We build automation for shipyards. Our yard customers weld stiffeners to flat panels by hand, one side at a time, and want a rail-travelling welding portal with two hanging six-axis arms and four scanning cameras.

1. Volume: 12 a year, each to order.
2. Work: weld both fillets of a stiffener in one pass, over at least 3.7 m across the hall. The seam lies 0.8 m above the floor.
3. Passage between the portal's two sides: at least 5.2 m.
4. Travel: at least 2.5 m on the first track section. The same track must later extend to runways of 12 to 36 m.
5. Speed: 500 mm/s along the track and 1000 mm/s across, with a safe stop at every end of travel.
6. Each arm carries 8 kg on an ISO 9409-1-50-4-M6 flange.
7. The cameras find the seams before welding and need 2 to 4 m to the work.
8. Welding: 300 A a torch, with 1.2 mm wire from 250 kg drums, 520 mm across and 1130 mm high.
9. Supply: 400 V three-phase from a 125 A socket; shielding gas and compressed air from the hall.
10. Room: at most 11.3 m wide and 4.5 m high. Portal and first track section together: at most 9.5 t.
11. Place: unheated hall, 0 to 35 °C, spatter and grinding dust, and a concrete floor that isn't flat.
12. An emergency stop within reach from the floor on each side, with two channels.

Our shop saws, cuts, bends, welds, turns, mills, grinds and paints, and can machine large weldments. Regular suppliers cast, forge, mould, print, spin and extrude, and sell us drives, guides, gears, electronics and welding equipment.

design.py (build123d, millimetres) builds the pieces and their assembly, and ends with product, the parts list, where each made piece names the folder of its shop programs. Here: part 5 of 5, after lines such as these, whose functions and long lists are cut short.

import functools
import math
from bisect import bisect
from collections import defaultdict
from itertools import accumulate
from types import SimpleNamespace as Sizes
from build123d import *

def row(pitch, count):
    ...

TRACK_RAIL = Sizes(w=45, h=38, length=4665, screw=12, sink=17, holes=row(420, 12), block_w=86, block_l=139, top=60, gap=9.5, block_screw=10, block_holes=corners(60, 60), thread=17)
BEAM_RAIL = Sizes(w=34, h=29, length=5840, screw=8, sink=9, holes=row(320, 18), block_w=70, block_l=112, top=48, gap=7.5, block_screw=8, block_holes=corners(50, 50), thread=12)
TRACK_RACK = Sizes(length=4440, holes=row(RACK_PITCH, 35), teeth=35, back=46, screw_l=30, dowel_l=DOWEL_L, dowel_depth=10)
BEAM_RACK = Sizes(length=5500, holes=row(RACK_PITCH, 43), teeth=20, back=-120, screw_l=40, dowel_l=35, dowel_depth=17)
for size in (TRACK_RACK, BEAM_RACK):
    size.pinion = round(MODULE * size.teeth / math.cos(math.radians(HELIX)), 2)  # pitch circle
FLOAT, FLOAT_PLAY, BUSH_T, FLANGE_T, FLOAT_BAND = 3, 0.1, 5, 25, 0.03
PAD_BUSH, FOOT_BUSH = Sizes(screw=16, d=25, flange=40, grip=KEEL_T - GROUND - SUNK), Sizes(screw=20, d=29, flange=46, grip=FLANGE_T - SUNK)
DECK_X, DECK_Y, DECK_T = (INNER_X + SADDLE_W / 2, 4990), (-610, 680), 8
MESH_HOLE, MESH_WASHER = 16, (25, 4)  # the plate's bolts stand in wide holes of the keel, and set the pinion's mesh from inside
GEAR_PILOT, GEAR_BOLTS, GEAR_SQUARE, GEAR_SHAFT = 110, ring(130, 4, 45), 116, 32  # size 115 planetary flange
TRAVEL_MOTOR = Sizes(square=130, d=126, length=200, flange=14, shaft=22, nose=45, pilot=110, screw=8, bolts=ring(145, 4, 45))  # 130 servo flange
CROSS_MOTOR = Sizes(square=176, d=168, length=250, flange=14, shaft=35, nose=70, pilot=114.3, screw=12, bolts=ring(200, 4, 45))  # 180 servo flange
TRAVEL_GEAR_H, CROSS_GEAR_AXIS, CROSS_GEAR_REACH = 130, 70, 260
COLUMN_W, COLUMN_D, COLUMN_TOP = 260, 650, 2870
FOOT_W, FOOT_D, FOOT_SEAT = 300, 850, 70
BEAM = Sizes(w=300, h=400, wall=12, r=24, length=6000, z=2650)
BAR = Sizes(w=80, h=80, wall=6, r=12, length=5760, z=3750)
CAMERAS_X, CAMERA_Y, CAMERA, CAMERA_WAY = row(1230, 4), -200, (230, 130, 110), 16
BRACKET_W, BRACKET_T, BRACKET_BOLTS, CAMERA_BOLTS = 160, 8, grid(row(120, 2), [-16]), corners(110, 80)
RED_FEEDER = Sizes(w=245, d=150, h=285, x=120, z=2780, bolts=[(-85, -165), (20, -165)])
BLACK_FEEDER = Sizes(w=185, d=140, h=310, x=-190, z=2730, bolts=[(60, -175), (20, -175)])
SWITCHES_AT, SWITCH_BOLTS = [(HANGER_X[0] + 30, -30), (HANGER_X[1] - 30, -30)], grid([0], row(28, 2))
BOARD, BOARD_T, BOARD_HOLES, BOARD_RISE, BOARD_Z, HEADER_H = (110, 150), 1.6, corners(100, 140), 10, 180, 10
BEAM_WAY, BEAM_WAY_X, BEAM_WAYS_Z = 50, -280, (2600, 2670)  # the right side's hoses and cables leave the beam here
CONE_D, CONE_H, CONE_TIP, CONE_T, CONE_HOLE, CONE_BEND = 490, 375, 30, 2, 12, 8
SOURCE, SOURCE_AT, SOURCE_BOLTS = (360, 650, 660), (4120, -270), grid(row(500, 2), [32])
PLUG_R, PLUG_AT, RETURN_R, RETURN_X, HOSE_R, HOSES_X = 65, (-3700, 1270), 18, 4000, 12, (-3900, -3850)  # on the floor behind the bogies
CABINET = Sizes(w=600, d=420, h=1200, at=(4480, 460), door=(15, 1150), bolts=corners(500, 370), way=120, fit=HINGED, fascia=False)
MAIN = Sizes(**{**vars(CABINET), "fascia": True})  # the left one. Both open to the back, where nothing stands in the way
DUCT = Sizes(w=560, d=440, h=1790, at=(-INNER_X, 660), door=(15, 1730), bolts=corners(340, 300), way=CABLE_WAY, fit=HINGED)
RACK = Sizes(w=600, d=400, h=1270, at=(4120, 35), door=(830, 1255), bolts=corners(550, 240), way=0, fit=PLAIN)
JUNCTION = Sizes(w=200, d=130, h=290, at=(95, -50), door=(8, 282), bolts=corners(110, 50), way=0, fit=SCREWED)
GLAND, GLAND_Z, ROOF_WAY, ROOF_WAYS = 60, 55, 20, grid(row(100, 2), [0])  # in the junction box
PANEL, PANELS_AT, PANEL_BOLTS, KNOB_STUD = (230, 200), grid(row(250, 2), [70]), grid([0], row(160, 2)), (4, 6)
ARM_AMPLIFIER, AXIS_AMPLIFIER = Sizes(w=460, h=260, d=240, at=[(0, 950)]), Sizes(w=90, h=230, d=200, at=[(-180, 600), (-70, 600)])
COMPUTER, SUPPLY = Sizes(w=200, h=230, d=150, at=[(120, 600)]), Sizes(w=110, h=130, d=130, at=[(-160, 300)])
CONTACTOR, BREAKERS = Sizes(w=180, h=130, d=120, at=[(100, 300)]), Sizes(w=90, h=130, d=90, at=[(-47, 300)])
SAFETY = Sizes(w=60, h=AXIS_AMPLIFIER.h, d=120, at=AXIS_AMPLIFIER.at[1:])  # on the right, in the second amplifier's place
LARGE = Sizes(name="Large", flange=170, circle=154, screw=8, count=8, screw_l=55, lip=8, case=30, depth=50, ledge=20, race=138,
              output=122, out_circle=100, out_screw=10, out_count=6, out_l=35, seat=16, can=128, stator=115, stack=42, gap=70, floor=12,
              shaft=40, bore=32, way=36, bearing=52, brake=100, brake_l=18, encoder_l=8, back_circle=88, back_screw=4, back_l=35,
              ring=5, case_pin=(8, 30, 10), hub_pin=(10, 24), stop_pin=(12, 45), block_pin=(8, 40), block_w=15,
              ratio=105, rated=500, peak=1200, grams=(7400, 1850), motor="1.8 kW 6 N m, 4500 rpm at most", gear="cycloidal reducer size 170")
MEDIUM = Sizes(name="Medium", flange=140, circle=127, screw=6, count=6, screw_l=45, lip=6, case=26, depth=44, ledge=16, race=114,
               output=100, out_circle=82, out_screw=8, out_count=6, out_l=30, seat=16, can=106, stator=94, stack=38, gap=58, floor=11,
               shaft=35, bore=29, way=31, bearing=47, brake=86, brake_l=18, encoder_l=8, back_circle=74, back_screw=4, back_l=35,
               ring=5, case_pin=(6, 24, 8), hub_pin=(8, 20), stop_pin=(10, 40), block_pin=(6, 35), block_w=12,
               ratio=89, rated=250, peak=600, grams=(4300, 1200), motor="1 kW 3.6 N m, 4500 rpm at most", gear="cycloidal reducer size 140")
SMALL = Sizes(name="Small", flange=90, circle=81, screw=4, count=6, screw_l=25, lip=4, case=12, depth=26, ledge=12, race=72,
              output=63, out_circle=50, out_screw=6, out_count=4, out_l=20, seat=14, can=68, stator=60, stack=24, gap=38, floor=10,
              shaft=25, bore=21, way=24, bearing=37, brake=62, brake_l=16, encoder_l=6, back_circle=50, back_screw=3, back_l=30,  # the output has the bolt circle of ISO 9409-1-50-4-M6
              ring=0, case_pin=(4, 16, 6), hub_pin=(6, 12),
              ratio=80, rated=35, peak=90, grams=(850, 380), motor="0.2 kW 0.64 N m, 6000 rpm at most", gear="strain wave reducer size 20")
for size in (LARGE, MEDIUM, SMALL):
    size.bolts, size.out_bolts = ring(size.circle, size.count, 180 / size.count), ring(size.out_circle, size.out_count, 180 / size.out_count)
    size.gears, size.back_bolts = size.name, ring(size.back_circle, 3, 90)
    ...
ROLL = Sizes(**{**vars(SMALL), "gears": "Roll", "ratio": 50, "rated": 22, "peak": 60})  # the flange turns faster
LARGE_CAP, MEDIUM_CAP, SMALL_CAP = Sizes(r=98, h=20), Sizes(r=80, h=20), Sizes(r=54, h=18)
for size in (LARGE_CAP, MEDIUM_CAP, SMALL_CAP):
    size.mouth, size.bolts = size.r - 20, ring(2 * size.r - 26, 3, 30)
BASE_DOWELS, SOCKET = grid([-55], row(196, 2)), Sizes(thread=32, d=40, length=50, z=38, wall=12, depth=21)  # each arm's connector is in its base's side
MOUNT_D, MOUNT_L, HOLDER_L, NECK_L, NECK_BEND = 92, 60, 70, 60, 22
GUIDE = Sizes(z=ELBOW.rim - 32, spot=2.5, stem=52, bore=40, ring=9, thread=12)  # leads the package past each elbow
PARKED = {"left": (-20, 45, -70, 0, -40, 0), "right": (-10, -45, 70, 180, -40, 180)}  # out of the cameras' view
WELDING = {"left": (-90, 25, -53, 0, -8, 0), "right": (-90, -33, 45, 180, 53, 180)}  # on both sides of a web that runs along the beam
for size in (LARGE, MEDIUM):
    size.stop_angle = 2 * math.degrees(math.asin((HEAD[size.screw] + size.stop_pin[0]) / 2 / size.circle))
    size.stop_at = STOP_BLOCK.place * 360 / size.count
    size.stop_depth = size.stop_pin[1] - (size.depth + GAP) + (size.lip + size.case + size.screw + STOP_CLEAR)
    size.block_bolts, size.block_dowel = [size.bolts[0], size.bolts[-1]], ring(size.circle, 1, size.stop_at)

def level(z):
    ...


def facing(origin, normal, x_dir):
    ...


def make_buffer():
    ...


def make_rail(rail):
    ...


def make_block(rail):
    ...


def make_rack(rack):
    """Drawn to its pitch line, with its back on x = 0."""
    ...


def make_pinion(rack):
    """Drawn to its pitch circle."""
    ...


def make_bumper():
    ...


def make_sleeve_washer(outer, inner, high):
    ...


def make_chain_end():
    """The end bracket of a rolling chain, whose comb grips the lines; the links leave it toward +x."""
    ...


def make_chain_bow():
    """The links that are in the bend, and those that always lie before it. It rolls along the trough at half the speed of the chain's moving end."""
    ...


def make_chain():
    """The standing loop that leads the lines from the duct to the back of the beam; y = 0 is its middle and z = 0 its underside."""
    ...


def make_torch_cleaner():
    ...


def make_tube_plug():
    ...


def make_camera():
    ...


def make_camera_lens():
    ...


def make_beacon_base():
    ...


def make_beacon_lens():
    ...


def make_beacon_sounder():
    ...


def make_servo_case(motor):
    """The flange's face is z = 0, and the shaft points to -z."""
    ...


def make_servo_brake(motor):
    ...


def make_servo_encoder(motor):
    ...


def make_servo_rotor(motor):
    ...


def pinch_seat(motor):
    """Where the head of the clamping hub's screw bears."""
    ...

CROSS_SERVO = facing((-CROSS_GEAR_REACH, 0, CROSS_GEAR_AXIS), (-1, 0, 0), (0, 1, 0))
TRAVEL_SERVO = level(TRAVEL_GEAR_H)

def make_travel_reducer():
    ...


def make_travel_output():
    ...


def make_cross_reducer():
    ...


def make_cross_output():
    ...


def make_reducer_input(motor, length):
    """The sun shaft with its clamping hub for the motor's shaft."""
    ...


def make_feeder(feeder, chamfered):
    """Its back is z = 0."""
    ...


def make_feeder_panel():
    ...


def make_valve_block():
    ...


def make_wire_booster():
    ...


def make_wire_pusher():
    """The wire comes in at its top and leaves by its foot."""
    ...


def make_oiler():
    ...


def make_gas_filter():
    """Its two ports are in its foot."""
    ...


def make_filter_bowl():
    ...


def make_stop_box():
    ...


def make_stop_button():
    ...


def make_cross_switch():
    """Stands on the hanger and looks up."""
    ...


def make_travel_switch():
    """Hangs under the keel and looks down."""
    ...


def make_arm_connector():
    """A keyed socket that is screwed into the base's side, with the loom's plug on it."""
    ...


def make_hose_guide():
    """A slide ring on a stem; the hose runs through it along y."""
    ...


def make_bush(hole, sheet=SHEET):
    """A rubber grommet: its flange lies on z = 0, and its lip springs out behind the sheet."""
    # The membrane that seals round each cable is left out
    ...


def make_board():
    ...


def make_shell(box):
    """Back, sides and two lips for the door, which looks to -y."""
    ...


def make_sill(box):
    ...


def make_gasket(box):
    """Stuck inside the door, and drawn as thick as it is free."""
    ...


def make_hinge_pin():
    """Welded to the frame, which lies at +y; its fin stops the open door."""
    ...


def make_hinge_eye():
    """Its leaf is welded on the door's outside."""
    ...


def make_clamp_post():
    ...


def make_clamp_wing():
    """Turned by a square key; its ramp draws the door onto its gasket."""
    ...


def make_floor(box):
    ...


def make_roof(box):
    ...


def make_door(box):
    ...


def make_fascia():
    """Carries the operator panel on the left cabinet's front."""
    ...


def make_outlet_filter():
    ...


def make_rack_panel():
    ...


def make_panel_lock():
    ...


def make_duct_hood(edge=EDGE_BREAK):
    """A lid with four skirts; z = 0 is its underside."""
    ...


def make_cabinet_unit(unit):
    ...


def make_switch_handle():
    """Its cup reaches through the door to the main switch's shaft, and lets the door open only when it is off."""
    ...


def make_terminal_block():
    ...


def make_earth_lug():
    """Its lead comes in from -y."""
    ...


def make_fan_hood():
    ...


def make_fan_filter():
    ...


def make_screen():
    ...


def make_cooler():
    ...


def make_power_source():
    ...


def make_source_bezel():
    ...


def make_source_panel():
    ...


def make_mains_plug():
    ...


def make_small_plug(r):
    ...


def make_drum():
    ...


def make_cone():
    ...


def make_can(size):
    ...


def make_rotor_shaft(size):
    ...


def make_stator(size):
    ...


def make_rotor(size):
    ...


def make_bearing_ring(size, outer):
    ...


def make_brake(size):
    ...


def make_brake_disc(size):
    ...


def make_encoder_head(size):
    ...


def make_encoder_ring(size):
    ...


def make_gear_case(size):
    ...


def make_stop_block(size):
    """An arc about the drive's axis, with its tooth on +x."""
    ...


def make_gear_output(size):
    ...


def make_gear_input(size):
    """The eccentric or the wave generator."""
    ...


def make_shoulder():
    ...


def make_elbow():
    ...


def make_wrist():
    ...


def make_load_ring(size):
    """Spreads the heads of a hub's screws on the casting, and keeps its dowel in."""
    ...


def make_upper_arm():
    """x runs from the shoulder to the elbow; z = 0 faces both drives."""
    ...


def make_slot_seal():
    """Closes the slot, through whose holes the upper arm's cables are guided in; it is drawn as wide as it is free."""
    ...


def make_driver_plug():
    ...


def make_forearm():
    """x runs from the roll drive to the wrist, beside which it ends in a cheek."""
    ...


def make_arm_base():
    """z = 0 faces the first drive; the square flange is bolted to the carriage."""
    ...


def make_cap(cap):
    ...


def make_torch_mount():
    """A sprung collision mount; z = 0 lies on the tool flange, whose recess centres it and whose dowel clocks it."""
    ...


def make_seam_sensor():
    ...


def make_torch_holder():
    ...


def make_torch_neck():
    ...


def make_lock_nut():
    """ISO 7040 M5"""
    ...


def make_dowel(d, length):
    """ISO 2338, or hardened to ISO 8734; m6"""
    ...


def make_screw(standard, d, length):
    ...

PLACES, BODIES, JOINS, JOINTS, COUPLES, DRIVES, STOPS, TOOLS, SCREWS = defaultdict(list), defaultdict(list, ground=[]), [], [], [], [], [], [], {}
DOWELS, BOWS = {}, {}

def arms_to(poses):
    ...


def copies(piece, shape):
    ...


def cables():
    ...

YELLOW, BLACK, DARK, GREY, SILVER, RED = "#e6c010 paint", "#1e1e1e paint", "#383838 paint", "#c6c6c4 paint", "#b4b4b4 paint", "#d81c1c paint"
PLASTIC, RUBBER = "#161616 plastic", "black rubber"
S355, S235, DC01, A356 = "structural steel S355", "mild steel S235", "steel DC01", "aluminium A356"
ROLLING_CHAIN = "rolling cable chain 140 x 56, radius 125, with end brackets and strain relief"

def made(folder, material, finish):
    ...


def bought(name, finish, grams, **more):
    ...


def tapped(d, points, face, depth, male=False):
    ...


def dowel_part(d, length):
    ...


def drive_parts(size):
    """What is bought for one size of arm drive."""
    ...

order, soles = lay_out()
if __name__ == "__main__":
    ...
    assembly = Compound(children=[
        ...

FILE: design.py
        *copies("Cabinet shell", make_shell(CABINET)),  # Cabinet shell
        *copies("Cabinet floor", make_floor(CABINET)),  # Cabinet floor
        *copies("Cabinet roof", make_roof(CABINET)),  # Cabinet roof
        *copies("Cabinet door", make_door(CABINET)),  # Cabinet door
        *copies("Main shell", make_shell(MAIN)),  # Main shell
        *copies("Cabinet sill", make_sill(CABINET)),  # Cabinet sill
        *copies("Cabinet fascia", make_fascia()),  # Cabinet fascia
        *copies("Duct shell", make_shell(DUCT)),  # Duct shell
        *copies("Duct floor", make_floor(DUCT)),  # Duct floor
        *copies("Duct door", make_door(DUCT)),  # Duct door
        *copies("Duct sill", make_sill(DUCT)),  # Duct sill
        *copies("Rack shell", make_shell(RACK)),  # Rack shell
        *copies("Rack floor", make_floor(RACK)),  # Rack floor
        *copies("Rack roof", make_roof(RACK)),  # Rack roof
        *copies("Rack door", make_door(RACK)),  # Rack door
        *copies("Junction shell", make_shell(JUNCTION)),  # Junction shell
        *copies("Junction floor", make_floor(JUNCTION)),  # Junction floor
        *copies("Junction roof", make_roof(JUNCTION)),  # Junction roof
        *copies("Junction door", make_door(JUNCTION)),  # Junction door
        *copies("Junction sill", make_sill(JUNCTION)),  # Junction sill
        *copies("Duct hood", make_duct_hood()),  # Duct hood
        *copies("Rack panel", make_rack_panel()),  # Rack panel
        *copies("Drum cone", make_cone()),  # Drum cone
        *copies("Brake board", make_board()),  # Brake board
        *copies("Yellow arm base", make_arm_base()),  # Yellow arm base
        *copies("Black arm base", make_arm_base()),  # Black arm base
        *copies("Shoulder", make_shoulder()),  # Shoulder
        *copies("Upper arm", make_upper_arm()),  # Upper arm
        *copies("Elbow", make_elbow()),  # Elbow
        *copies("Forearm", make_forearm()),  # Forearm
        *copies("Wrist", make_wrist()),  # Wrist
        *copies("Large cap", make_cap(LARGE_CAP)),  # Large cap
        *copies("Medium cap", make_cap(MEDIUM_CAP)),  # Medium cap
        *copies("Cheek cap", make_cap(SMALL_CAP)),  # Cheek cap
        *copies("Wrist cap", make_cap(SMALL_CAP)),  # Wrist cap
        *copies("Large can", make_can(LARGE)),  # Large can
        *copies("Large shaft", make_rotor_shaft(LARGE)),  # Large shaft
        *copies("Medium can", make_can(MEDIUM)),  # Medium can
        *copies("Medium shaft", make_rotor_shaft(MEDIUM)),  # Medium shaft
        *copies("Small can", make_can(SMALL)),  # Small can
        *copies("Small shaft", make_rotor_shaft(SMALL)),  # Small shaft
        *copies("Large load ring", make_load_ring(LARGE)),  # Large load ring
        *copies("Medium load ring", make_load_ring(MEDIUM)),  # Medium load ring
        *copies("Large stop block", make_stop_block(LARGE)),  # Large stop block
        *copies("Medium stop block", make_stop_block(MEDIUM)),  # Medium stop block
        *copies("Buffer", make_buffer()),  # Buffer
        *copies("Bumper", make_bumper()),  # Bumper
        *copies("Track rail", make_rail(TRACK_RAIL)),  # Track rail
        *copies("Track block", make_block(TRACK_RAIL)),  # Track block
        *copies("Beam rail", make_rail(BEAM_RAIL)),  # Beam rail
        *copies("Beam block", make_block(BEAM_RAIL)),  # Beam block
        *copies("Track rack", make_rack(TRACK_RACK)),  # Track rack
        *copies("Travel pinion", make_pinion(TRACK_RACK)),  # Travel pinion
        *copies("Beam rack", make_rack(BEAM_RACK)),  # Beam rack
        *copies("Cross pinion", make_pinion(BEAM_RACK)),  # Cross pinion
        *copies("Travel reducer", make_travel_reducer()),  # Travel reducer
        *copies("Travel reducer output", make_travel_output()),  # Travel reducer output
        *copies("Travel reducer input", make_reducer_input(TRAVEL_MOTOR, TRAVEL_MOTOR.nose + 5.9)),  # Travel reducer input
        *copies("Cross reducer", make_cross_reducer()),  # Cross reducer
        *copies("Cross reducer output", make_cross_output()),  # Cross reducer output
        *copies("Cross reducer input", make_reducer_input(CROSS_MOTOR, CROSS_GEAR_REACH - 45.3)),  # Cross reducer input
        *copies("Travel servo case", make_servo_case(TRAVEL_MOTOR)),  # Travel servo case
        *copies("Travel servo brake", make_servo_brake(TRAVEL_MOTOR)),  # Travel servo brake
        *copies("Travel servo encoder", make_servo_encoder(TRAVEL_MOTOR)),  # Travel servo encoder
        *copies("Travel servo rotor", make_servo_rotor(TRAVEL_MOTOR)),  # Travel servo rotor
        *copies("Cross servo case", make_servo_case(CROSS_MOTOR)),  # Cross servo case
        *copies("Cross servo brake", make_servo_brake(CROSS_MOTOR)),  # Cross servo brake
        *copies("Cross servo encoder", make_servo_encoder(CROSS_MOTOR)),  # Cross servo encoder
        *copies("Cross servo rotor", make_servo_rotor(CROSS_MOTOR)),  # Cross servo rotor
        *copies("Cable chain", make_chain()),  # Cable chain
        *copies("Chain bow", make_chain_bow()),  # Chain bow
        *copies("Chain end", make_chain_end()),  # Chain end
        *copies("Torch cleaner", make_torch_cleaner()),  # Torch cleaner
        *copies("Tube plug", make_tube_plug()),  # Tube plug
        *copies("Camera", make_camera()),  # Camera
        *copies("Camera lens", make_camera_lens()),  # Camera lens
        *copies("Beacon base", make_beacon_base()),  # Beacon base
        *copies("Beacon lens", make_beacon_lens()),  # Beacon lens
        *copies("Beacon sounder", make_beacon_sounder()),  # Beacon sounder
        *copies("Red feeder", make_feeder(RED_FEEDER, False)),  # Red feeder
        *copies("Feeder panel", make_feeder_panel()),  # Feeder panel
        *copies("Black feeder", make_feeder(BLACK_FEEDER, True)),  # Black feeder
        *copies("Valve block", make_valve_block()),  # Valve block
        *copies("Wire booster", make_wire_booster()),  # Wire booster
        *copies("Wire pusher", make_wire_pusher()),  # Wire pusher
        *copies("Oiler", make_oiler()),  # Oiler
        *copies("Gas filter", make_gas_filter()),  # Gas filter
        *copies("Filter bowl", make_filter_bowl()),  # Filter bowl
        *copies("Stop box", make_stop_box()),  # Stop box
        *copies("Stop button", make_stop_button()),  # Stop button
        *copies("Cross switch", make_cross_switch()),  # Cross switch
        *copies("Travel switch", make_travel_switch()),  # Travel switch
        *copies("Switch handle", make_switch_handle()),  # Switch handle
        *copies("Terminal block", make_terminal_block()),  # Terminal block
        *copies("Earth lug", make_earth_lug()),  # Earth lug
        *copies("Return plug", make_small_plug(RETURN_R)),  # Return plug
        *copies("Hose plug", make_small_plug(HOSE_R)),  # Hose plug
        *copies("Lock nut", make_lock_nut()),  # Lock nut
        *copies("Mains plug", make_mains_plug()),  # Mains plug
        *copies("Arm connector", make_arm_connector()),  # Arm connector
        *copies("Hose guide", make_hose_guide()),  # Hose guide
        *copies("Slot seal", make_slot_seal()),  # Slot seal
        *copies("Driver plug", make_driver_plug()),  # Driver plug
        *copies("Mesh washer", make_sleeve_washer(MESH_WASHER[0], 10.5, MESH_WASHER[1])),  # Mesh washer
        *copies("Cabinet gasket", make_gasket(CABINET)),  # Cabinet gasket
        *copies("Duct gasket", make_gasket(DUCT)),  # Duct gasket
        *copies("Junction gasket", make_gasket(JUNCTION)),  # Junction gasket
        *copies("Hinge pin", make_hinge_pin()),  # Hinge pin
        *copies("Hinge eye", make_hinge_eye()),  # Hinge eye
        *copies("Clamp post", make_clamp_post()),  # Clamp post
        *copies("Clamp wing", make_clamp_wing()),  # Clamp wing
        *copies("Panel lock", make_panel_lock()),  # Panel lock
        *copies("Outlet filter", make_outlet_filter()),  # Outlet filter
        *copies("Cone bush", make_bush(CONE_HOLE, CONE_T)),  # Cone bush
        *copies("Roof bush", make_bush(ROOF_WAY)),  # Roof bush
        *copies("Wall bush", make_bush(GLAND)),  # Wall bush
        *copies("Deck bush", make_bush(GLAND, DECK_T)),  # Deck bush
        *copies("Beam bush", make_bush(BEAM_WAY, BEAM.wall)),  # Beam bush
        *copies("Bar bush", make_bush(CAMERA_WAY, BAR.wall)),  # Bar bush
        *copies("Floor bush", make_bush(CABINET.way)),  # Floor bush
        *copies("Spacer", make_sleeve_washer(6, 3.2, BOARD_RISE)),  # Spacer
        *copies("Arm amplifier", make_cabinet_unit(ARM_AMPLIFIER)),  # Arm amplifier
        *copies("Axis amplifier", make_cabinet_unit(AXIS_AMPLIFIER)),  # Axis amplifier
        *copies("Motion controller", make_cabinet_unit(COMPUTER)),  # Motion controller
        *copies("Vision computer", make_cabinet_unit(COMPUTER)),  # Vision computer
        *copies("Supply", make_cabinet_unit(SUPPLY)),  # Supply
        *copies("Contactor", make_cabinet_unit(CONTACTOR)),  # Contactor
        *copies("Right contactor", make_cabinet_unit(CONTACTOR)),  # Right contactor
        *copies("Breakers", make_cabinet_unit(BREAKERS)),  # Breakers
        *copies("Safety module", make_cabinet_unit(SAFETY)),  # Safety module
        *copies("Fan hood", make_fan_hood()),  # Fan hood
        *copies("Fan filter", make_fan_filter()),  # Fan filter
        *copies("Screen", make_screen()),  # Screen
        *copies("Cooler", make_cooler()),  # Cooler
        *copies("Power source", make_power_source()),  # Power source
        *copies("Source bezel", make_source_bezel()),  # Source bezel
        *copies("Source panel", make_source_panel()),  # Source panel
        *copies("Wire drum", make_drum()),  # Wire drum
        *copies("Torch mount", make_torch_mount()),  # Torch mount
        *copies("Seam sensor", make_seam_sensor()),  # Seam sensor
        *copies("Torch holder", make_torch_holder()),  # Torch holder
        *copies("Torch neck", make_torch_neck()),  # Torch neck
        *copies("Large stator", make_stator(LARGE)),  # Large stator
        *copies("Large rotor", make_rotor(LARGE)),  # Large rotor
        *copies("Large bearing outer", make_bearing_ring(LARGE, True)),  # Large bearing outer
        *copies("Large bearing inner", make_bearing_ring(LARGE, False)),  # Large bearing inner
        *copies("Large brake", make_brake(LARGE)),  # Large brake
        *copies("Large brake disc", make_brake_disc(LARGE)),  # Large brake disc
        *copies("Large encoder head", make_encoder_head(LARGE)),  # Large encoder head
        *copies("Large encoder ring", make_encoder_ring(LARGE)),  # Large encoder ring
        *copies("Large gear case", make_gear_case(LARGE)),  # Large gear case
        *copies("Large gear output", make_gear_output(LARGE)),  # Large gear output
        *copies("Large gear input", make_gear_input(LARGE)),  # Large gear input
        *copies("Medium stator", make_stator(MEDIUM)),  # Medium stator
        *copies("Medium rotor", make_rotor(MEDIUM)),  # Medium rotor
        *copies("Medium bearing outer", make_bearing_ring(MEDIUM, True)),  # Medium bearing outer
        *copies("Medium bearing inner", make_bearing_ring(MEDIUM, False)),  # Medium bearing inner
        *copies("Medium brake", make_brake(MEDIUM)),  # Medium brake
        *copies("Medium brake disc", make_brake_disc(MEDIUM)),  # Medium brake disc
        *copies("Medium encoder head", make_encoder_head(MEDIUM)),  # Medium encoder head
        *copies("Medium encoder ring", make_encoder_ring(MEDIUM)),  # Medium encoder ring
        *copies("Medium gear case", make_gear_case(MEDIUM)),  # Medium gear case
        *copies("Medium gear output", make_gear_output(MEDIUM)),  # Medium gear output
        *copies("Medium gear input", make_gear_input(MEDIUM)),  # Medium gear input
        *copies("Small stator", make_stator(SMALL)),  # Small stator
        *copies("Small rotor", make_rotor(SMALL)),  # Small rotor
        *copies("Small bearing outer", make_bearing_ring(SMALL, True)),  # Small bearing outer
        *copies("Small bearing inner", make_bearing_ring(SMALL, False)),  # Small bearing inner
        *copies("Small brake", make_brake(SMALL)),  # Small brake
        *copies("Small brake disc", make_brake_disc(SMALL)),  # Small brake disc
        *copies("Small encoder head", make_encoder_head(SMALL)),  # Small encoder head
        *copies("Small encoder ring", make_encoder_ring(SMALL)),  # Small encoder ring
        *copies("Small gear case", make_gear_case(SMALL)),  # Small gear case
        *copies("Small gear output", make_gear_output(SMALL)),  # Small gear output
        *copies("Small gear input", make_gear_input(SMALL)),  # Small gear input
        *copies("Roll gear case", make_gear_case(ROLL)),  # Roll gear case
        *copies("Roll gear output", make_gear_output(ROLL)),  # Roll gear output
        *copies("Roll gear input", make_gear_input(ROLL)),  # Roll gear input
        *copies("Bolt M10x40", make_screw(*SCREWS["Bolt M10x40"])),  # Bolt M10x40
        *copies("Bolt M12x20", make_screw(*SCREWS["Bolt M12x20"])),  # Bolt M12x20
        *copies("Bolt M12x30", make_screw(*SCREWS["Bolt M12x30"])),  # Bolt M12x30
        *copies("Bolt M12x35", make_screw(*SCREWS["Bolt M12x35"])),  # Bolt M12x35
        *copies("Bolt M12x40", make_screw(*SCREWS["Bolt M12x40"])),  # Bolt M12x40
        *copies("Bolt M16x40", make_screw(*SCREWS["Bolt M16x40"])),  # Bolt M16x40
        *copies("Bolt M16x45", make_screw(*SCREWS["Bolt M16x45"])),  # Bolt M16x45
        *copies("Bolt M20x45", make_screw(*SCREWS["Bolt M20x45"])),  # Bolt M20x45
        *copies("Bolt M20x50", make_screw(*SCREWS["Bolt M20x50"])),  # Bolt M20x50
        *copies("Screw M3x16", make_screw(*SCREWS["Screw M3x16"])),  # Screw M3x16
        *copies("Screw M3x30", make_screw(*SCREWS["Screw M3x30"])),  # Screw M3x30
        *copies("Screw M4x10", make_screw(*SCREWS["Screw M4x10"])),  # Screw M4x10
        *copies("Screw M4x12", make_screw(*SCREWS["Screw M4x12"])),  # Screw M4x12
        *copies("Screw M4x16", make_screw(*SCREWS["Screw M4x16"])),  # Screw M4x16
        *copies("Screw M4x25", make_screw(*SCREWS["Screw M4x25"])),  # Screw M4x25
        *copies("Screw M4x30", make_screw(*SCREWS["Screw M4x30"])),  # Screw M4x30
        *copies("Screw M4x35", make_screw(*SCREWS["Screw M4x35"])),  # Screw M4x35
        *copies("Screw M5x8", make_screw(*SCREWS["Screw M5x8"])),  # Screw M5x8
        *copies("Screw M5x12", make_screw(*SCREWS["Screw M5x12"])),  # Screw M5x12
        *copies("Screw M5x16", make_screw(*SCREWS["Screw M5x16"])),  # Screw M5x16
        *copies("Screw M6x16", make_screw(*SCREWS["Screw M6x16"])),  # Screw M6x16
        *copies("Screw M6x20", make_screw(*SCREWS["Screw M6x20"])),  # Screw M6x20
        *copies("Screw M6x45", make_screw(*SCREWS["Screw M6x45"])),  # Screw M6x45
        *copies("Screw M8x12", make_screw(*SCREWS["Screw M8x12"])),  # Screw M8x12
        *copies("Screw M8x16", make_screw(*SCREWS["Screw M8x16"])),  # Screw M8x16
        *copies("Screw M8x20", make_screw(*SCREWS["Screw M8x20"])),  # Screw M8x20
        *copies("Screw M8x25", make_screw(*SCREWS["Screw M8x25"])),  # Screw M8x25
        *copies("Screw M8x30", make_screw(*SCREWS["Screw M8x30"])),  # Screw M8x30
        *copies("Screw M8x35", make_screw(*SCREWS["Screw M8x35"])),  # Screw M8x35
        *copies("Screw M8x40", make_screw(*SCREWS["Screw M8x40"])),  # Screw M8x40
        *copies("Screw M8x55", make_screw(*SCREWS["Screw M8x55"])),  # Screw M8x55
        *copies("Screw M10x20", make_screw(*SCREWS["Screw M10x20"])),  # Screw M10x20
        *copies("Screw M10x25", make_screw(*SCREWS["Screw M10x25"])),  # Screw M10x25
        *copies("Screw M10x35", make_screw(*SCREWS["Screw M10x35"])),  # Screw M10x35
        *copies("Screw M12x30", make_screw(*SCREWS["Screw M12x30"])),  # Screw M12x30
        *copies("Screw M12x55", make_screw(*SCREWS["Screw M12x55"])),  # Screw M12x55
        *copies("Screw M12x80", make_screw(*SCREWS["Screw M12x80"])),  # Screw M12x80
        *copies("Button screw M5x16", make_screw(*SCREWS["Button screw M5x16"])),  # Button screw M5x16
        *copies("Button screw M6x12", make_screw(*SCREWS["Button screw M6x12"])),  # Button screw M6x12
        *copies("Button screw M6x50", make_screw(*SCREWS["Button screw M6x50"])),  # Button screw M6x50
        *copies("Button screw M8x60", make_screw(*SCREWS["Button screw M8x60"])),  # Button screw M8x60
        *copies("Stud M5x16", make_screw(*SCREWS["Stud M5x16"])),  # Stud M5x16
        *copies("Stud M5x20", make_screw(*SCREWS["Stud M5x20"])),  # Stud M5x20
        *copies("Dowel 4x16", make_dowel(*DOWELS["Dowel 4x16"])),  # Dowel 4x16
        *copies("Dowel 6x12", make_dowel(*DOWELS["Dowel 6x12"])),  # Dowel 6x12
        *copies("Dowel 6x24", make_dowel(*DOWELS["Dowel 6x24"])),  # Dowel 6x24
        *copies("Dowel 6x35", make_dowel(*DOWELS["Dowel 6x35"])),  # Dowel 6x35
        *copies("Dowel 8x20", make_dowel(*DOWELS["Dowel 8x20"])),  # Dowel 8x20
        *copies("Dowel 8x30", make_dowel(*DOWELS["Dowel 8x30"])),  # Dowel 8x30
        *copies("Dowel 8x40", make_dowel(*DOWELS["Dowel 8x40"])),  # Dowel 8x40
        *copies("Dowel 10x24", make_dowel(*DOWELS["Dowel 10x24"])),  # Dowel 10x24
        *copies("Dowel 10x30", make_dowel(*DOWELS["Dowel 10x30"])),  # Dowel 10x30
        *copies("Dowel 10x35", make_dowel(*DOWELS["Dowel 10x35"])),  # Dowel 10x35
        *copies("Dowel 10x40", make_dowel(*DOWELS["Dowel 10x40"])),  # Dowel 10x40
        *copies("Dowel 12x45", make_dowel(*DOWELS["Dowel 12x45"])),  # Dowel 12x45
    ])

    product = {
        "name": "Four-camera scanning portal with two welding arms",
        "yearly": 12,
        "pieces": {
            "Sole plate": made("sole_plate", S355, SILVER),
            "Track bed": made("track_bed", S355, SILVER),
            "Rail seat": made("rail_seat", S355, BLACK),
            "Rack seat": made("rack_seat", S355, BLACK),
            "End clamp": made("end_clamp", S235, YELLOW),
            "End stop": made("end_stop", S355, BLACK),
            "Beam stop": made("beam_stop", S355, YELLOW),
            "Stop rib": made("stop_rib", S355, BLACK),
            "Beam stop rib": made("stop_rib", S355, YELLOW),
            "Track flag": made("switch_flag", S355, BLACK),
            "Beam flag": made("switch_flag", S355, YELLOW),
            "Hatch": made("hatch", S235, BLACK),
            "Block pad": made("block_pad", S355, BLACK),
            "Inner keel": made("inner_keel", S355, BLACK),
            "Outer keel": made("outer_keel", S355, BLACK),
            "Inner cheek": made("inner_cheek", S355, BLACK),
            "Cable cheek": made("cable_cheek", S355, BLACK),
            "Outer cheek": made("outer_cheek", S355, BLACK),
            "Member end": made("member_end", S355, BLACK),
            "Member front": made("member_front", S355, BLACK),
            "Gusset": made("gusset", S355, BLACK),
            "Cross tube": made("cross_tube", S355, BLACK),
            "Saddle": made("saddle", S355, BLACK),
            "Deck": made("deck", S355, BLACK),
            "Drive plate": made("drive_plate", S355, BLACK),
            "Tow plate": made("tow_plate", S355, BLACK),
            "Pad bush": made("pad_bush", "alloy steel 42CrMo4", "blackened steel"),
            "Foot bush": made("foot_bush", "alloy steel 42CrMo4", "blackened steel"),
            "Drum ring": made("drum_ring", S355, BLACK),
            "Tall pin": made("tall_pin", S235, BLACK),
            "Short pin": made("short_pin", S235, BLACK),
            "Tray": made("tray", S235, BLACK),
            "Guard": made("guard", S235, YELLOW),
            "Column foot": made("column_foot", S355, YELLOW),
            "Floating foot": made("floating_foot", S355, YELLOW),
            "Column side": made("column_side", S355, YELLOW),
            "Slotted side": made("slotted_side", S355, YELLOW),
            "Inner side": made("inner_side", S355, YELLOW),
            "Column face": made("column_face", S355, YELLOW),
            "Diaphragm": made("diaphragm", S355, YELLOW),
            "Rung": made("rung", S355, YELLOW),
            "Column cap": made("column_cap", S355, YELLOW),
            "Stub": made("stub", S355, YELLOW),
            "Stub rib": made("stub_rib", S355, YELLOW),
            "Stub flange": made("stub_flange", S355, YELLOW),
            "Beam flange": made("beam_flange", S355, YELLOW),
            "Beam": made("beam", S355, YELLOW),
            "Rail way": made("rail_way", S355, YELLOW),
            "Rack way": made("rack_way", S355, YELLOW),
            "Trough arm": made("trough_arm", S355, YELLOW),
            "Trough": made("trough", S235, YELLOW),
            "Chain arm": made("chain_arm", S355, YELLOW),
            "Floor trough": made("floor_trough", S235, DARK),
            "Tow post": made("tow_post", S235, BLACK),
            "Cleaner shelf": made("cleaner_shelf", S235, YELLOW),
            "Post foot": made("post_foot", S235, BLACK),
            "Post": made("post", S235, BLACK),
            "Post rib": made("post_rib", S235, BLACK),
            "Sleeve": made("sleeve", S235, BLACK),
            "Post collar": made("post_collar", S235, BLACK),
            "Bar clamp": made("bar_clamp", S235, BLACK),
            "Camera bar": made("camera_bar", S235, BLACK),
            "Camera bracket": made("camera_bracket", S235, BLACK),
            "Grip": made("grip", S235, BLACK),
            "Carriage plate": made("carriage_plate", S355, BLACK),
            "Carriage top": made("carriage_top", S355, BLACK),
            "Hanger": made("hanger", S355, BLACK),
            "Carriage rib": made("carriage_rib", S355, BLACK),
            "Nose plate": made("nose_plate", S355, BLACK),
            "Pedestal": made("pedestal", S355, BLACK),
            "Pedestal flange": made("pedestal_flange", S355, BLACK),
            "Cabinet shell": made("cabinet_shell", DC01, GREY),
            "Cabinet floor": made("cabinet_floor", DC01, GREY),
            "Cabinet roof": made("cabinet_roof", DC01, GREY),
            "Cabinet door": made("cabinet_door", DC01, GREY),
            "Main shell": made("main_shell", DC01, GREY),
            "Cabinet sill": made("cabinet_sill", DC01, GREY),
            "Cabinet fascia": made("cabinet_fascia", DC01, BLACK),
            "Duct shell": made("duct_shell", DC01, GREY),
            "Duct floor": made("duct_floor", DC01, GREY),
            "Duct door": made("duct_door", DC01, GREY),
            "Duct sill": made("duct_sill", DC01, GREY),
            "Rack shell": made("rack_shell", DC01, BLACK),
            "Rack floor": made("rack_floor", DC01, BLACK),
            "Rack roof": made("rack_roof", DC01, BLACK),
            "Rack door": made("rack_door", DC01, BLACK),
            "Junction shell": made("junction_shell", DC01, GREY),
            "Junction floor": made("junction_floor", DC01, GREY),
            "Junction roof": made("junction_roof", DC01, GREY),
            "Junction door": made("junction_door", DC01, GREY),
            "Junction sill": made("junction_sill", DC01, GREY),
            "Duct hood": made("duct_hood", DC01, BLACK),
            "Rack panel": made("rack_panel", DC01, GREY),
            "Drum cone": made("drum_cone", "stainless steel 304", "stainless steel"),
            "Brake board": made("brake_board", "FR4", "green plastic"),
            "Yellow arm base": made("arm_base", A356, YELLOW),
            "Black arm base": made("arm_base", A356, BLACK),
            "Shoulder": made("shoulder", A356, YELLOW),
            "Upper arm": made("upper_arm", A356, YELLOW),
            "Elbow": made("elbow", A356, YELLOW),
            "Forearm": made("forearm", A356, YELLOW),
            "Wrist": made("wrist", A356, BLACK),
            "Large cap": made("large_cap", "PA12", YELLOW),
            "Medium cap": made("medium_cap", "PA12", YELLOW),
            "Cheek cap": made("small_cap", "PA12", YELLOW),
            "Wrist cap": made("small_cap", "PA12", BLACK),
            "Large can": made("large_can", "aluminium 6061-T6", "aluminium"),
            "Large shaft": made("large_shaft", "alloy steel 42CrMo4", "steel"),
            "Medium can": made("medium_can", "aluminium 6061-T6", "aluminium"),
            "Medium shaft": made("medium_shaft", "alloy steel 42CrMo4", "steel"),
            "Small can": made("small_can", "aluminium 6061-T6", "aluminium"),
            "Small shaft": made("small_shaft", "alloy steel 42CrMo4", "steel"),
            "Large load ring": made("large_load_ring", S355, "blackened steel"),
            "Medium load ring": made("medium_load_ring", S355, "blackened steel"),
            "Large stop block": made("large_stop_block", "alloy steel 42CrMo4", "blackened steel"),
            "Medium stop block": made("medium_stop_block", "alloy steel 42CrMo4", "blackened steel"),
            "Buffer": bought("polyurethane buffer 70 x 60, M10", RUBBER, 300, threads=tapped(10, [(0, 0)], Plane.XY.reverse(), 16)),
            "Bumper": bought("polyurethane bumper 110 x 50, M10 stud", RUBBER, 550, threads=tapped(10, [(0, 0)], Plane.XY, 12, male=True)),
            "Track rail": bought("profile rail slide size 45 with sealed blocks", "blackened steel", 46000),
            "Track block": bought("profile rail slide size 45 with sealed blocks", "steel", 2700, threads=tapped(TRACK_RAIL.block_screw, TRACK_RAIL.block_holes, level(TRACK_RAIL.top), TRACK_RAIL.thread)),
            "Beam rail": bought("profile rail slide size 35 with sealed blocks", YELLOW, 36800),  # only its cover strip is yellow, the raceways are bare
            "Beam block": bought("profile rail slide size 35 with sealed blocks", "steel", 1150, threads=tapped(BEAM_RAIL.block_screw, BEAM_RAIL.block_holes, level(BEAM_RAIL.top), BEAM_RAIL.thread)),
            "Track rack": bought("helical rack set module 3 with pinion of 35 teeth, hardened and ground", "blackened steel", 26000),
            "Travel pinion": bought("helical rack set module 3 with pinion of 35 teeth, hardened and ground", "steel", 1650),
            "Beam rack": bought("helical rack set module 3 with pinion of 20 teeth, hardened and ground", YELLOW, 32500),  # only its top is painted, the teeth are bare
            "Cross pinion": bought("helical rack set module 3 with pinion of 20 teeth, hardened and ground", "steel", 430),
            "Travel reducer": bought("planetary reducer size 115, 35:1", BLACK, 5200, threads=tapped(8, GEAR_BOLTS, Plane.XY.reverse(), 20) + tapped(TRAVEL_MOTOR.screw, TRAVEL_MOTOR.bolts, TRAVEL_SERVO, 20)),
            "Travel reducer output": bought("planetary reducer size 115, 35:1", "steel", 3000),
            "Travel reducer input": bought("planetary reducer size 115, 35:1", "steel", 700, threads=tapped(6, [(0, 0)], Plane(pinch_seat(TRAVEL_MOTOR)).offset(-7), 20)),
            "Cross reducer": bought("right-angle planetary reducer size 115, 7:1", BLACK, 13500, threads=tapped(CROSS_MOTOR.screw, CROSS_MOTOR.bolts, CROSS_SERVO, 20)),
            "Cross reducer output": bought("right-angle planetary reducer size 115, 7:1", "steel", 4000),
            "Cross reducer input": bought("right-angle planetary reducer size 115, 7:1", "steel", 3000, threads=tapped(6, [(0, 0)], Plane(pinch_seat(CROSS_MOTOR)).offset(-7), 20)),
            "Travel servo case": bought("AC servo motor 400 V 2 kW 6.4 N m with 24 V brake and multi-turn absolute encoder", BLACK, 4400),
            "Travel servo brake": bought("AC servo motor 400 V 2 kW 6.4 N m with 24 V brake and multi-turn absolute encoder", "aluminium", 1400),
            "Travel servo encoder": bought("AC servo motor 400 V 2 kW 6.4 N m with 24 V brake and multi-turn absolute encoder", BLACK, 400),
            "Travel servo rotor": bought("AC servo motor 400 V 2 kW 6.4 N m with 24 V brake and multi-turn absolute encoder", "steel", 2300),
            "Cross servo case": bought("AC servo motor 400 V 2 kW 9.5 N m with 24 V brake and multi-turn absolute encoder", BLACK, 11000),
            "Cross servo brake": bought("AC servo motor 400 V 2 kW 9.5 N m with 24 V brake and multi-turn absolute encoder", "aluminium", 3000),
            "Cross servo encoder": bought("AC servo motor 400 V 2 kW 9.5 N m with 24 V brake and multi-turn absolute encoder", BLACK, 700),
            "Cross servo rotor": bought("AC servo motor 400 V 2 kW 9.5 N m with 24 V brake and multi-turn absolute encoder", "steel", 4200),
            "Cable chain": bought("cable chain 110 x 60, radius 225, with end brackets", PLASTIC, 4200),
            "Chain bow": bought(ROLLING_CHAIN, PLASTIC, 1000),
            "Chain end": bought(ROLLING_CHAIN, PLASTIC, 200),
            "Torch cleaner": bought("pneumatic torch cleaning station with reamer and wire cutter", DARK, 9000),
            "Tube plug": bought("ribbed plug for tube 90 x 90", PLASTIC, 60, material="LDPE"),
            "Camera": bought("3D scanning camera, power over Ethernet 48 V 12 W", "#7d7d7d paint", 1350, threads=tapped(6, CAMERA_BOLTS, Plane.XY, 12)),
            "Camera lens": bought("3D scanning camera, power over Ethernet 48 V 12 W", DARK, 250),
            "Beacon base": bought("LED beacon 24 V 3 W with sounder", PLASTIC, 250),
            "Beacon lens": bought("LED beacon 24 V 3 W with sounder", "#22e022 plastic", 80),
            "Beacon sounder": bought("LED beacon 24 V 3 W with sounder", "chrome", 120),
            "Red feeder": bought("MIG feeder unit 42 V 150 W with four rolls and panel", RED, 7200),
            "Feeder panel": bought("MIG feeder unit 42 V 150 W with four rolls and panel", GREY, 200),
            "Black feeder": bought("MIG feeder unit 42 V 150 W with four rolls", DARK, 6500),
            "Valve block": bought("twin shielding gas valve 24 V 8 W with flow gauge", BLACK, 4200),
            "Wire booster": bought("twin assist wire drive 42 V 60 W with through terminals for current and water", DARK, 5200),
            "Wire pusher": bought("push wire drive for a drum, 42 V 60 W, torque-controlled", DARK, 2800),
            "Oiler": bought("automatic lubricator 24 V 2 W, 250 ml", "#8c8c8c plastic", 900),
            "Gas filter": bought("shielding gas filter regulator G1/2", BLACK, 1100),
            "Filter bowl": bought("shielding gas filter regulator G1/2", "brass", 250),
            "Stop box": bought("emergency stop button, two channels, in its box", PLASTIC, 300),
            "Stop button": bought("emergency stop button, two channels, in its box", "#e01010 plastic", 40),
            "Cross switch": bought("flat inductive overtravel switch 24 V, senses 8 mm", PLASTIC, 60, threads=tapped(4, SWITCH_BOLTS, Plane.XY.reverse(), 8)),
            "Travel switch": bought("inductive overtravel switch 24 V, senses 8 mm", PLASTIC, 140),
            "Switch handle": bought("lockable door-coupling handle for the main switch", "#c0281e plastic", 220),
            "Terminal block": bought("plug-in terminal block 400 V 16 A for two arm looms, with earth bar", "#8c8c8c plastic", 320, material="PA6"),
            "Earth lug": bought("ring terminal M5 for 16 mm2", "copper", 5),
            "Return plug": bought("welding cable plug 70 mm2, 500 A", RUBBER, 250),
            "Hose plug": bought("quick coupling plug for hose", "brass", 120),
            "Lock nut": {"bought": "ISO7040 M5"},
            "Mains plug": bought("IEC 60309 plug 400 V 125 A, five poles", "#c0281e plastic", 1500),
            "Arm connector": bought("keyed round hybrid connector M32, 10 poles of 13 A and 38 of 5 A, 500 V, IP67", DARK, 280, threads=tapped(SOCKET.thread, [(0, 0)], Plane.XY, SOCKET.wall, male=True)),

            "Hose guide": bought("slide ring for a 26 mm hose package, M8 stud", PLASTIC, 110, threads=tapped(8, [(0, 0)], Plane.XY, GUIDE.thread, male=True)),
            "Slot seal": bought("EPDM rubber sealing strip 19 x 8, cut to length", RUBBER, 55, material="rubber"),
            "Driver plug": bought("silicone rubber plug for a 12 mm hole", RUBBER, 3, material="silicone"),
            "Mesh washer": bought("heavy washer DIN 7349 M10", "zinc steel", 12),
            "Cabinet gasket": bought("foam door seal 12 x 6, joined to a frame 552 x 1131", RUBBER, 45, material="foam"),
            "Duct gasket": bought("foam door seal 12 x 6, joined to a frame 512 x 1711", RUBBER, 55, material="foam"),
            "Junction gasket": bought("flat rubber lid gasket 176 x 270 x 3", RUBBER, 60, material="rubber"),
            "Hinge pin": bought("weld-on lift-off friction hinge 100 mm with stop at 120 degrees", GREY, 90, material=S235),
            "Hinge eye": bought("weld-on lift-off friction hinge 100 mm with stop at 120 degrees", GREY, 85, material=S235),
            "Clamp post": bought("quarter-turn door clamp with detent, for a square key", "zinc steel", 8, threads=tapped(5, [(0, 0)], Plane.XY.reverse(), 14.5)),
            "Clamp wing": bought("quarter-turn door clamp with detent, for a square key", "zinc steel", 40),
            "Panel lock": bought("panel knob 44 with M4 stud", PLASTIC, 15, threads=tapped(KNOB_STUD[0], [(0, 0)], Plane.XY, KNOB_STUD[1], male=True)),
            "Outlet filter": bought("outlet vent filter 320 x 160, IP54", GREY, 450),
            "Cone bush": bought("rubber cable grommet for a 12 mm hole", RUBBER, 1),
            "Roof bush": bought("rubber cable grommet for a 20 mm hole", RUBBER, 1),
            "Wall bush": bought("rubber cable grommet for a 60 mm hole", RUBBER, 4),
            "Deck bush": bought("rubber cable grommet for a 60 mm hole in 8 mm plate", RUBBER, 7),
            "Beam bush": bought("rubber cable grommet for a 50 mm hole in a 12 mm wall", RUBBER, 8),
            "Bar bush": bought("rubber cable grommet for a 16 mm hole in a 6 mm wall", RUBBER, 1),
            "Floor bush": bought("rubber cable grommet for a 120 mm hole", RUBBER, 9),
            "Spacer": bought("spacer sleeve 6 x 3.2 x 10", "brass", 2),
            "Arm amplifier": bought("six-axis servo amplifier 400 V 6 kW with safe torque off, a safe brake output for each axis and 5 V encoder supply", DARK, 18000),
            "Axis amplifier": bought("servo amplifier 400 V 2 kW with safe torque off and safe brake output", DARK, 2800),
            "Motion controller": bought("motion and safety controller 24 V 40 W", GREY, 3500),
            "Vision computer": bought("vision computer 24 V 120 W with four PoE ports", GREY, 4500),
            "Supply": bought("power supply 400 V to 24 V 20 A", GREY, 1400),
            "Contactor": bought("main switch 400 V 125 A with fuses and two safety contactors", GREY, 3800),
            "Right contactor": bought("load switch 400 V 80 A with two safety contactors", GREY, 2900),
            "Breakers": bought("branch fuse block 400 V, ways of 80, 50, 25, 6 and 4 A", GREY, 1200),
            "Safety module": bought("safety input and output module 24 V 5 W on the drive bus", GREY, 600),
            "Fan hood": bought("roof fan 24 V 40 W with inlet filter, IP54", GREY, 3800),
            "Fan filter": bought("roof fan 24 V 40 W with inlet filter, IP54", PLASTIC, 300),
            "Screen": bought("operator panel 24 V 15 W", DARK, 2600),
            "Cooler": bought("torch water cooler 400 V 300 W", BLACK, 24000),
            "Power source": bought("MIG/MAG power source 400 V 500 A with robot interface and stop input", RED, 56000, threads=[t for way in (-1, 1) for t in tapped(8, SOURCE_BOLTS, facing((way * SOURCE[0] / 2, 0, 0), (way, 0, 0), (0, way, 0)), 16)]),
            "Source bezel": bought("MIG/MAG power source 400 V 500 A with robot interface and stop input", DARK, 1500),
            "Source panel": bought("MIG/MAG power source 400 V 500 A with robot interface and stop input", GREY, 500),
            "Wire drum": bought("drum of 250 kg welding wire 1.2 mm", "#f3cf45 paint", 265000),
            "Torch mount": bought("insulated torch collision mount with laser seam sensor 24 V", BLACK, 850, threads=tapped(24, [(0, 0)], level(MOUNT_L), 22)),
            "Seam sensor": bought("insulated torch collision mount with laser seam sensor 24 V", "#7fb069 paint", 350),
            "Torch holder": bought("water-cooled robot torch 350 A, 22 degrees", PLASTIC, 550, threads=tapped(24, [(0, 0)], level(MOUNT_L), 18, male=True)),
            "Torch neck": bought("water-cooled robot torch 350 A, 22 degrees", "stainless steel", 400),
            **drive_parts(LARGE), **drive_parts(MEDIUM), **drive_parts(SMALL), **drive_parts(ROLL),
            **{name: {"bought": f"{standard} M{d}x{length}"} for name, (standard, d, length) in SCREWS.items()},
            **{name: dowel_part(*pin) for name, pin in DOWELS.items()},
        },
        "bodies": dict(BODIES),
        "joins": JOINS,
        "joints": JOINTS,
        "stops": STOPS,
        "couples": COUPLES,
        "drives": DRIVES,
        "tools": TOOLS,
        "tolerances": {"Floating foot": {"datums": [[0, COLUMN_D / 2, 0]], "features": [{"at": [0, y, FOOT_BUSH.grip], "place": FLOAT_BAND} for y in row(FOOT_D - FOOT_SEAT, 2)]}},
        # Rails, all:
        #   400 V three-phase and earth, 125 A (115 A at 80 kVA): mains plug > 5 x 35 mm2, as single cores through the left runway chain > fused main switch in the
        #     left cabinet, which cuts all > its branch fuses > 80 A, 5 x 25 mm2 link through the beam > switch and branch fuses in the right cabinet.
        #     Branches on each side: power source (45 A; 50 A, 4 x 10 mm2), amplifiers through two safety contactors in series (13 A, 25 A peak; 25 A, 4 mm2),
        #     24 V supply (6 A, 1.5 mm2) and cooler (4 A, 1.5 mm2).
        #   Earth: from each switch to a stud on the cabinet's wall, and on to door and bogie; by the looms to the junction box and the motors.
        #   24 V, 20 A: the supply in each cabinet, for controller or computer, safety module, the amplifiers' logic and brakes, operator panel, roof fan and torch cleaner;
        #     from the left also for the carriage (1 A).
        #   42 V, 5 A: each power source, for its pusher, its half of the booster and its feeder; the cores to the last two are drawn within the weld cable
        #   48 V, 1 A: the vision computer's four PoE ports.   5 V, 0.2 A: each amplifier channel, for its encoder.
        # Commands: the controller on the left, and by an 8 mm safety bus through the beam its module on the right, reach each of the five amplifiers (bus, safe torque
        #   off and 24 V), the contactors' coils, the power sources (arc, set values, stop) and the torch cleaners, each by a cable of its own.
        # Stop buttons, one on each cabinet's door and one on the carriage: two channels to the controller or its module. These brake the axes, close the brakes,
        #   set safe torque off, drop the contactors of both sides, and stop both arcs and cleaners. Fence and light curtains belong to the cell.
        # Travel motor, brake and encoder: the axis amplifier of that side's cabinet, by an 11 mm hybrid cable (14 A peak); its two overtravel switches likewise, by 5 mm.
        # Cross motor, brake and encoder: the second axis amplifier on the left, by an 11 mm hybrid cable through the cross chain (14 A peak).
        # J1 to J6 motors and encoders: the six channels of that side's arm amplifier, by an 18 mm loom through the chain and the junction box's terminals to the arm's connector.
        #   From there a hybrid cable (8 mm to J1 and J2, 7 mm to the rest) runs through the centre tubes to the terminals on each encoder, and three phase leads and
        #   two brake leads go on from these (12 A peak at J1 and J2, 7 A at J3, 1.5 A at J4 to J6).
        # Arm brakes: each on the safe brake output of its own channel (0.35 A), which opens it only while the motor holds, by a pair in the loom and a lane of the
        #   brake board, whose clamping diode lets it close quickly.
        # Seam sensors and collision mounts: inputs of the arm amplifier, by J6's cable.   Cameras and beacons: the vision computer, by a 5 mm cable each up the right post.
        # Cross switches, gas valves, lubricator and the carriage's stop button: a lane each of the brake board, and by the 10 mm carriage cable to the controller.
        # Weld current, 300 A for fillets with 1.2 mm wire: source > 70 mm2 cable through the cross chain > booster > feeder > water-cooled lead in the hose package > torch
        #   > work > its bed's earth bar > return plug > runway chain > source. No weld current crosses a bearing.
        # Wire: drum > pusher behind the drum > roller liner through the cross chain > booster > feeder > hose package > torch.
        # Water, 1.5 l/min: cooler > 13 mm hose through the cross chain > booster > feeder > hose package > torch, and back round the weld lead and by a second hose.
        # Gas: hose plug > both chains > filter regulator > valve > feeder > hose package > nozzle.   Air: hose plug > runway chain > both torch cleaners.
        # Between booster and feeder, current and water are drawn as one pack
        "cables": cables(),
        "order": [{"put": order[0]["put"]}, *order[1:]],
        "show": [{"move": {"travel": -900, "cross": -900, **arms_to(PARKED)}, "seconds": 2},
                 {"move": {"travel": -1300, **arms_to(WELDING)}, "seconds": 1.2},
                 {"move": {"cross": 1500}, "seconds": 2.4, "steady": True},
                 {"move": {"travel": -1600, **arms_to(PARKED)}, "seconds": 1}],
        "stands": False,
        "mounted": soles,
        "spec": {"grams": 8400000, "volts": 400, "watts": 80000},
    }
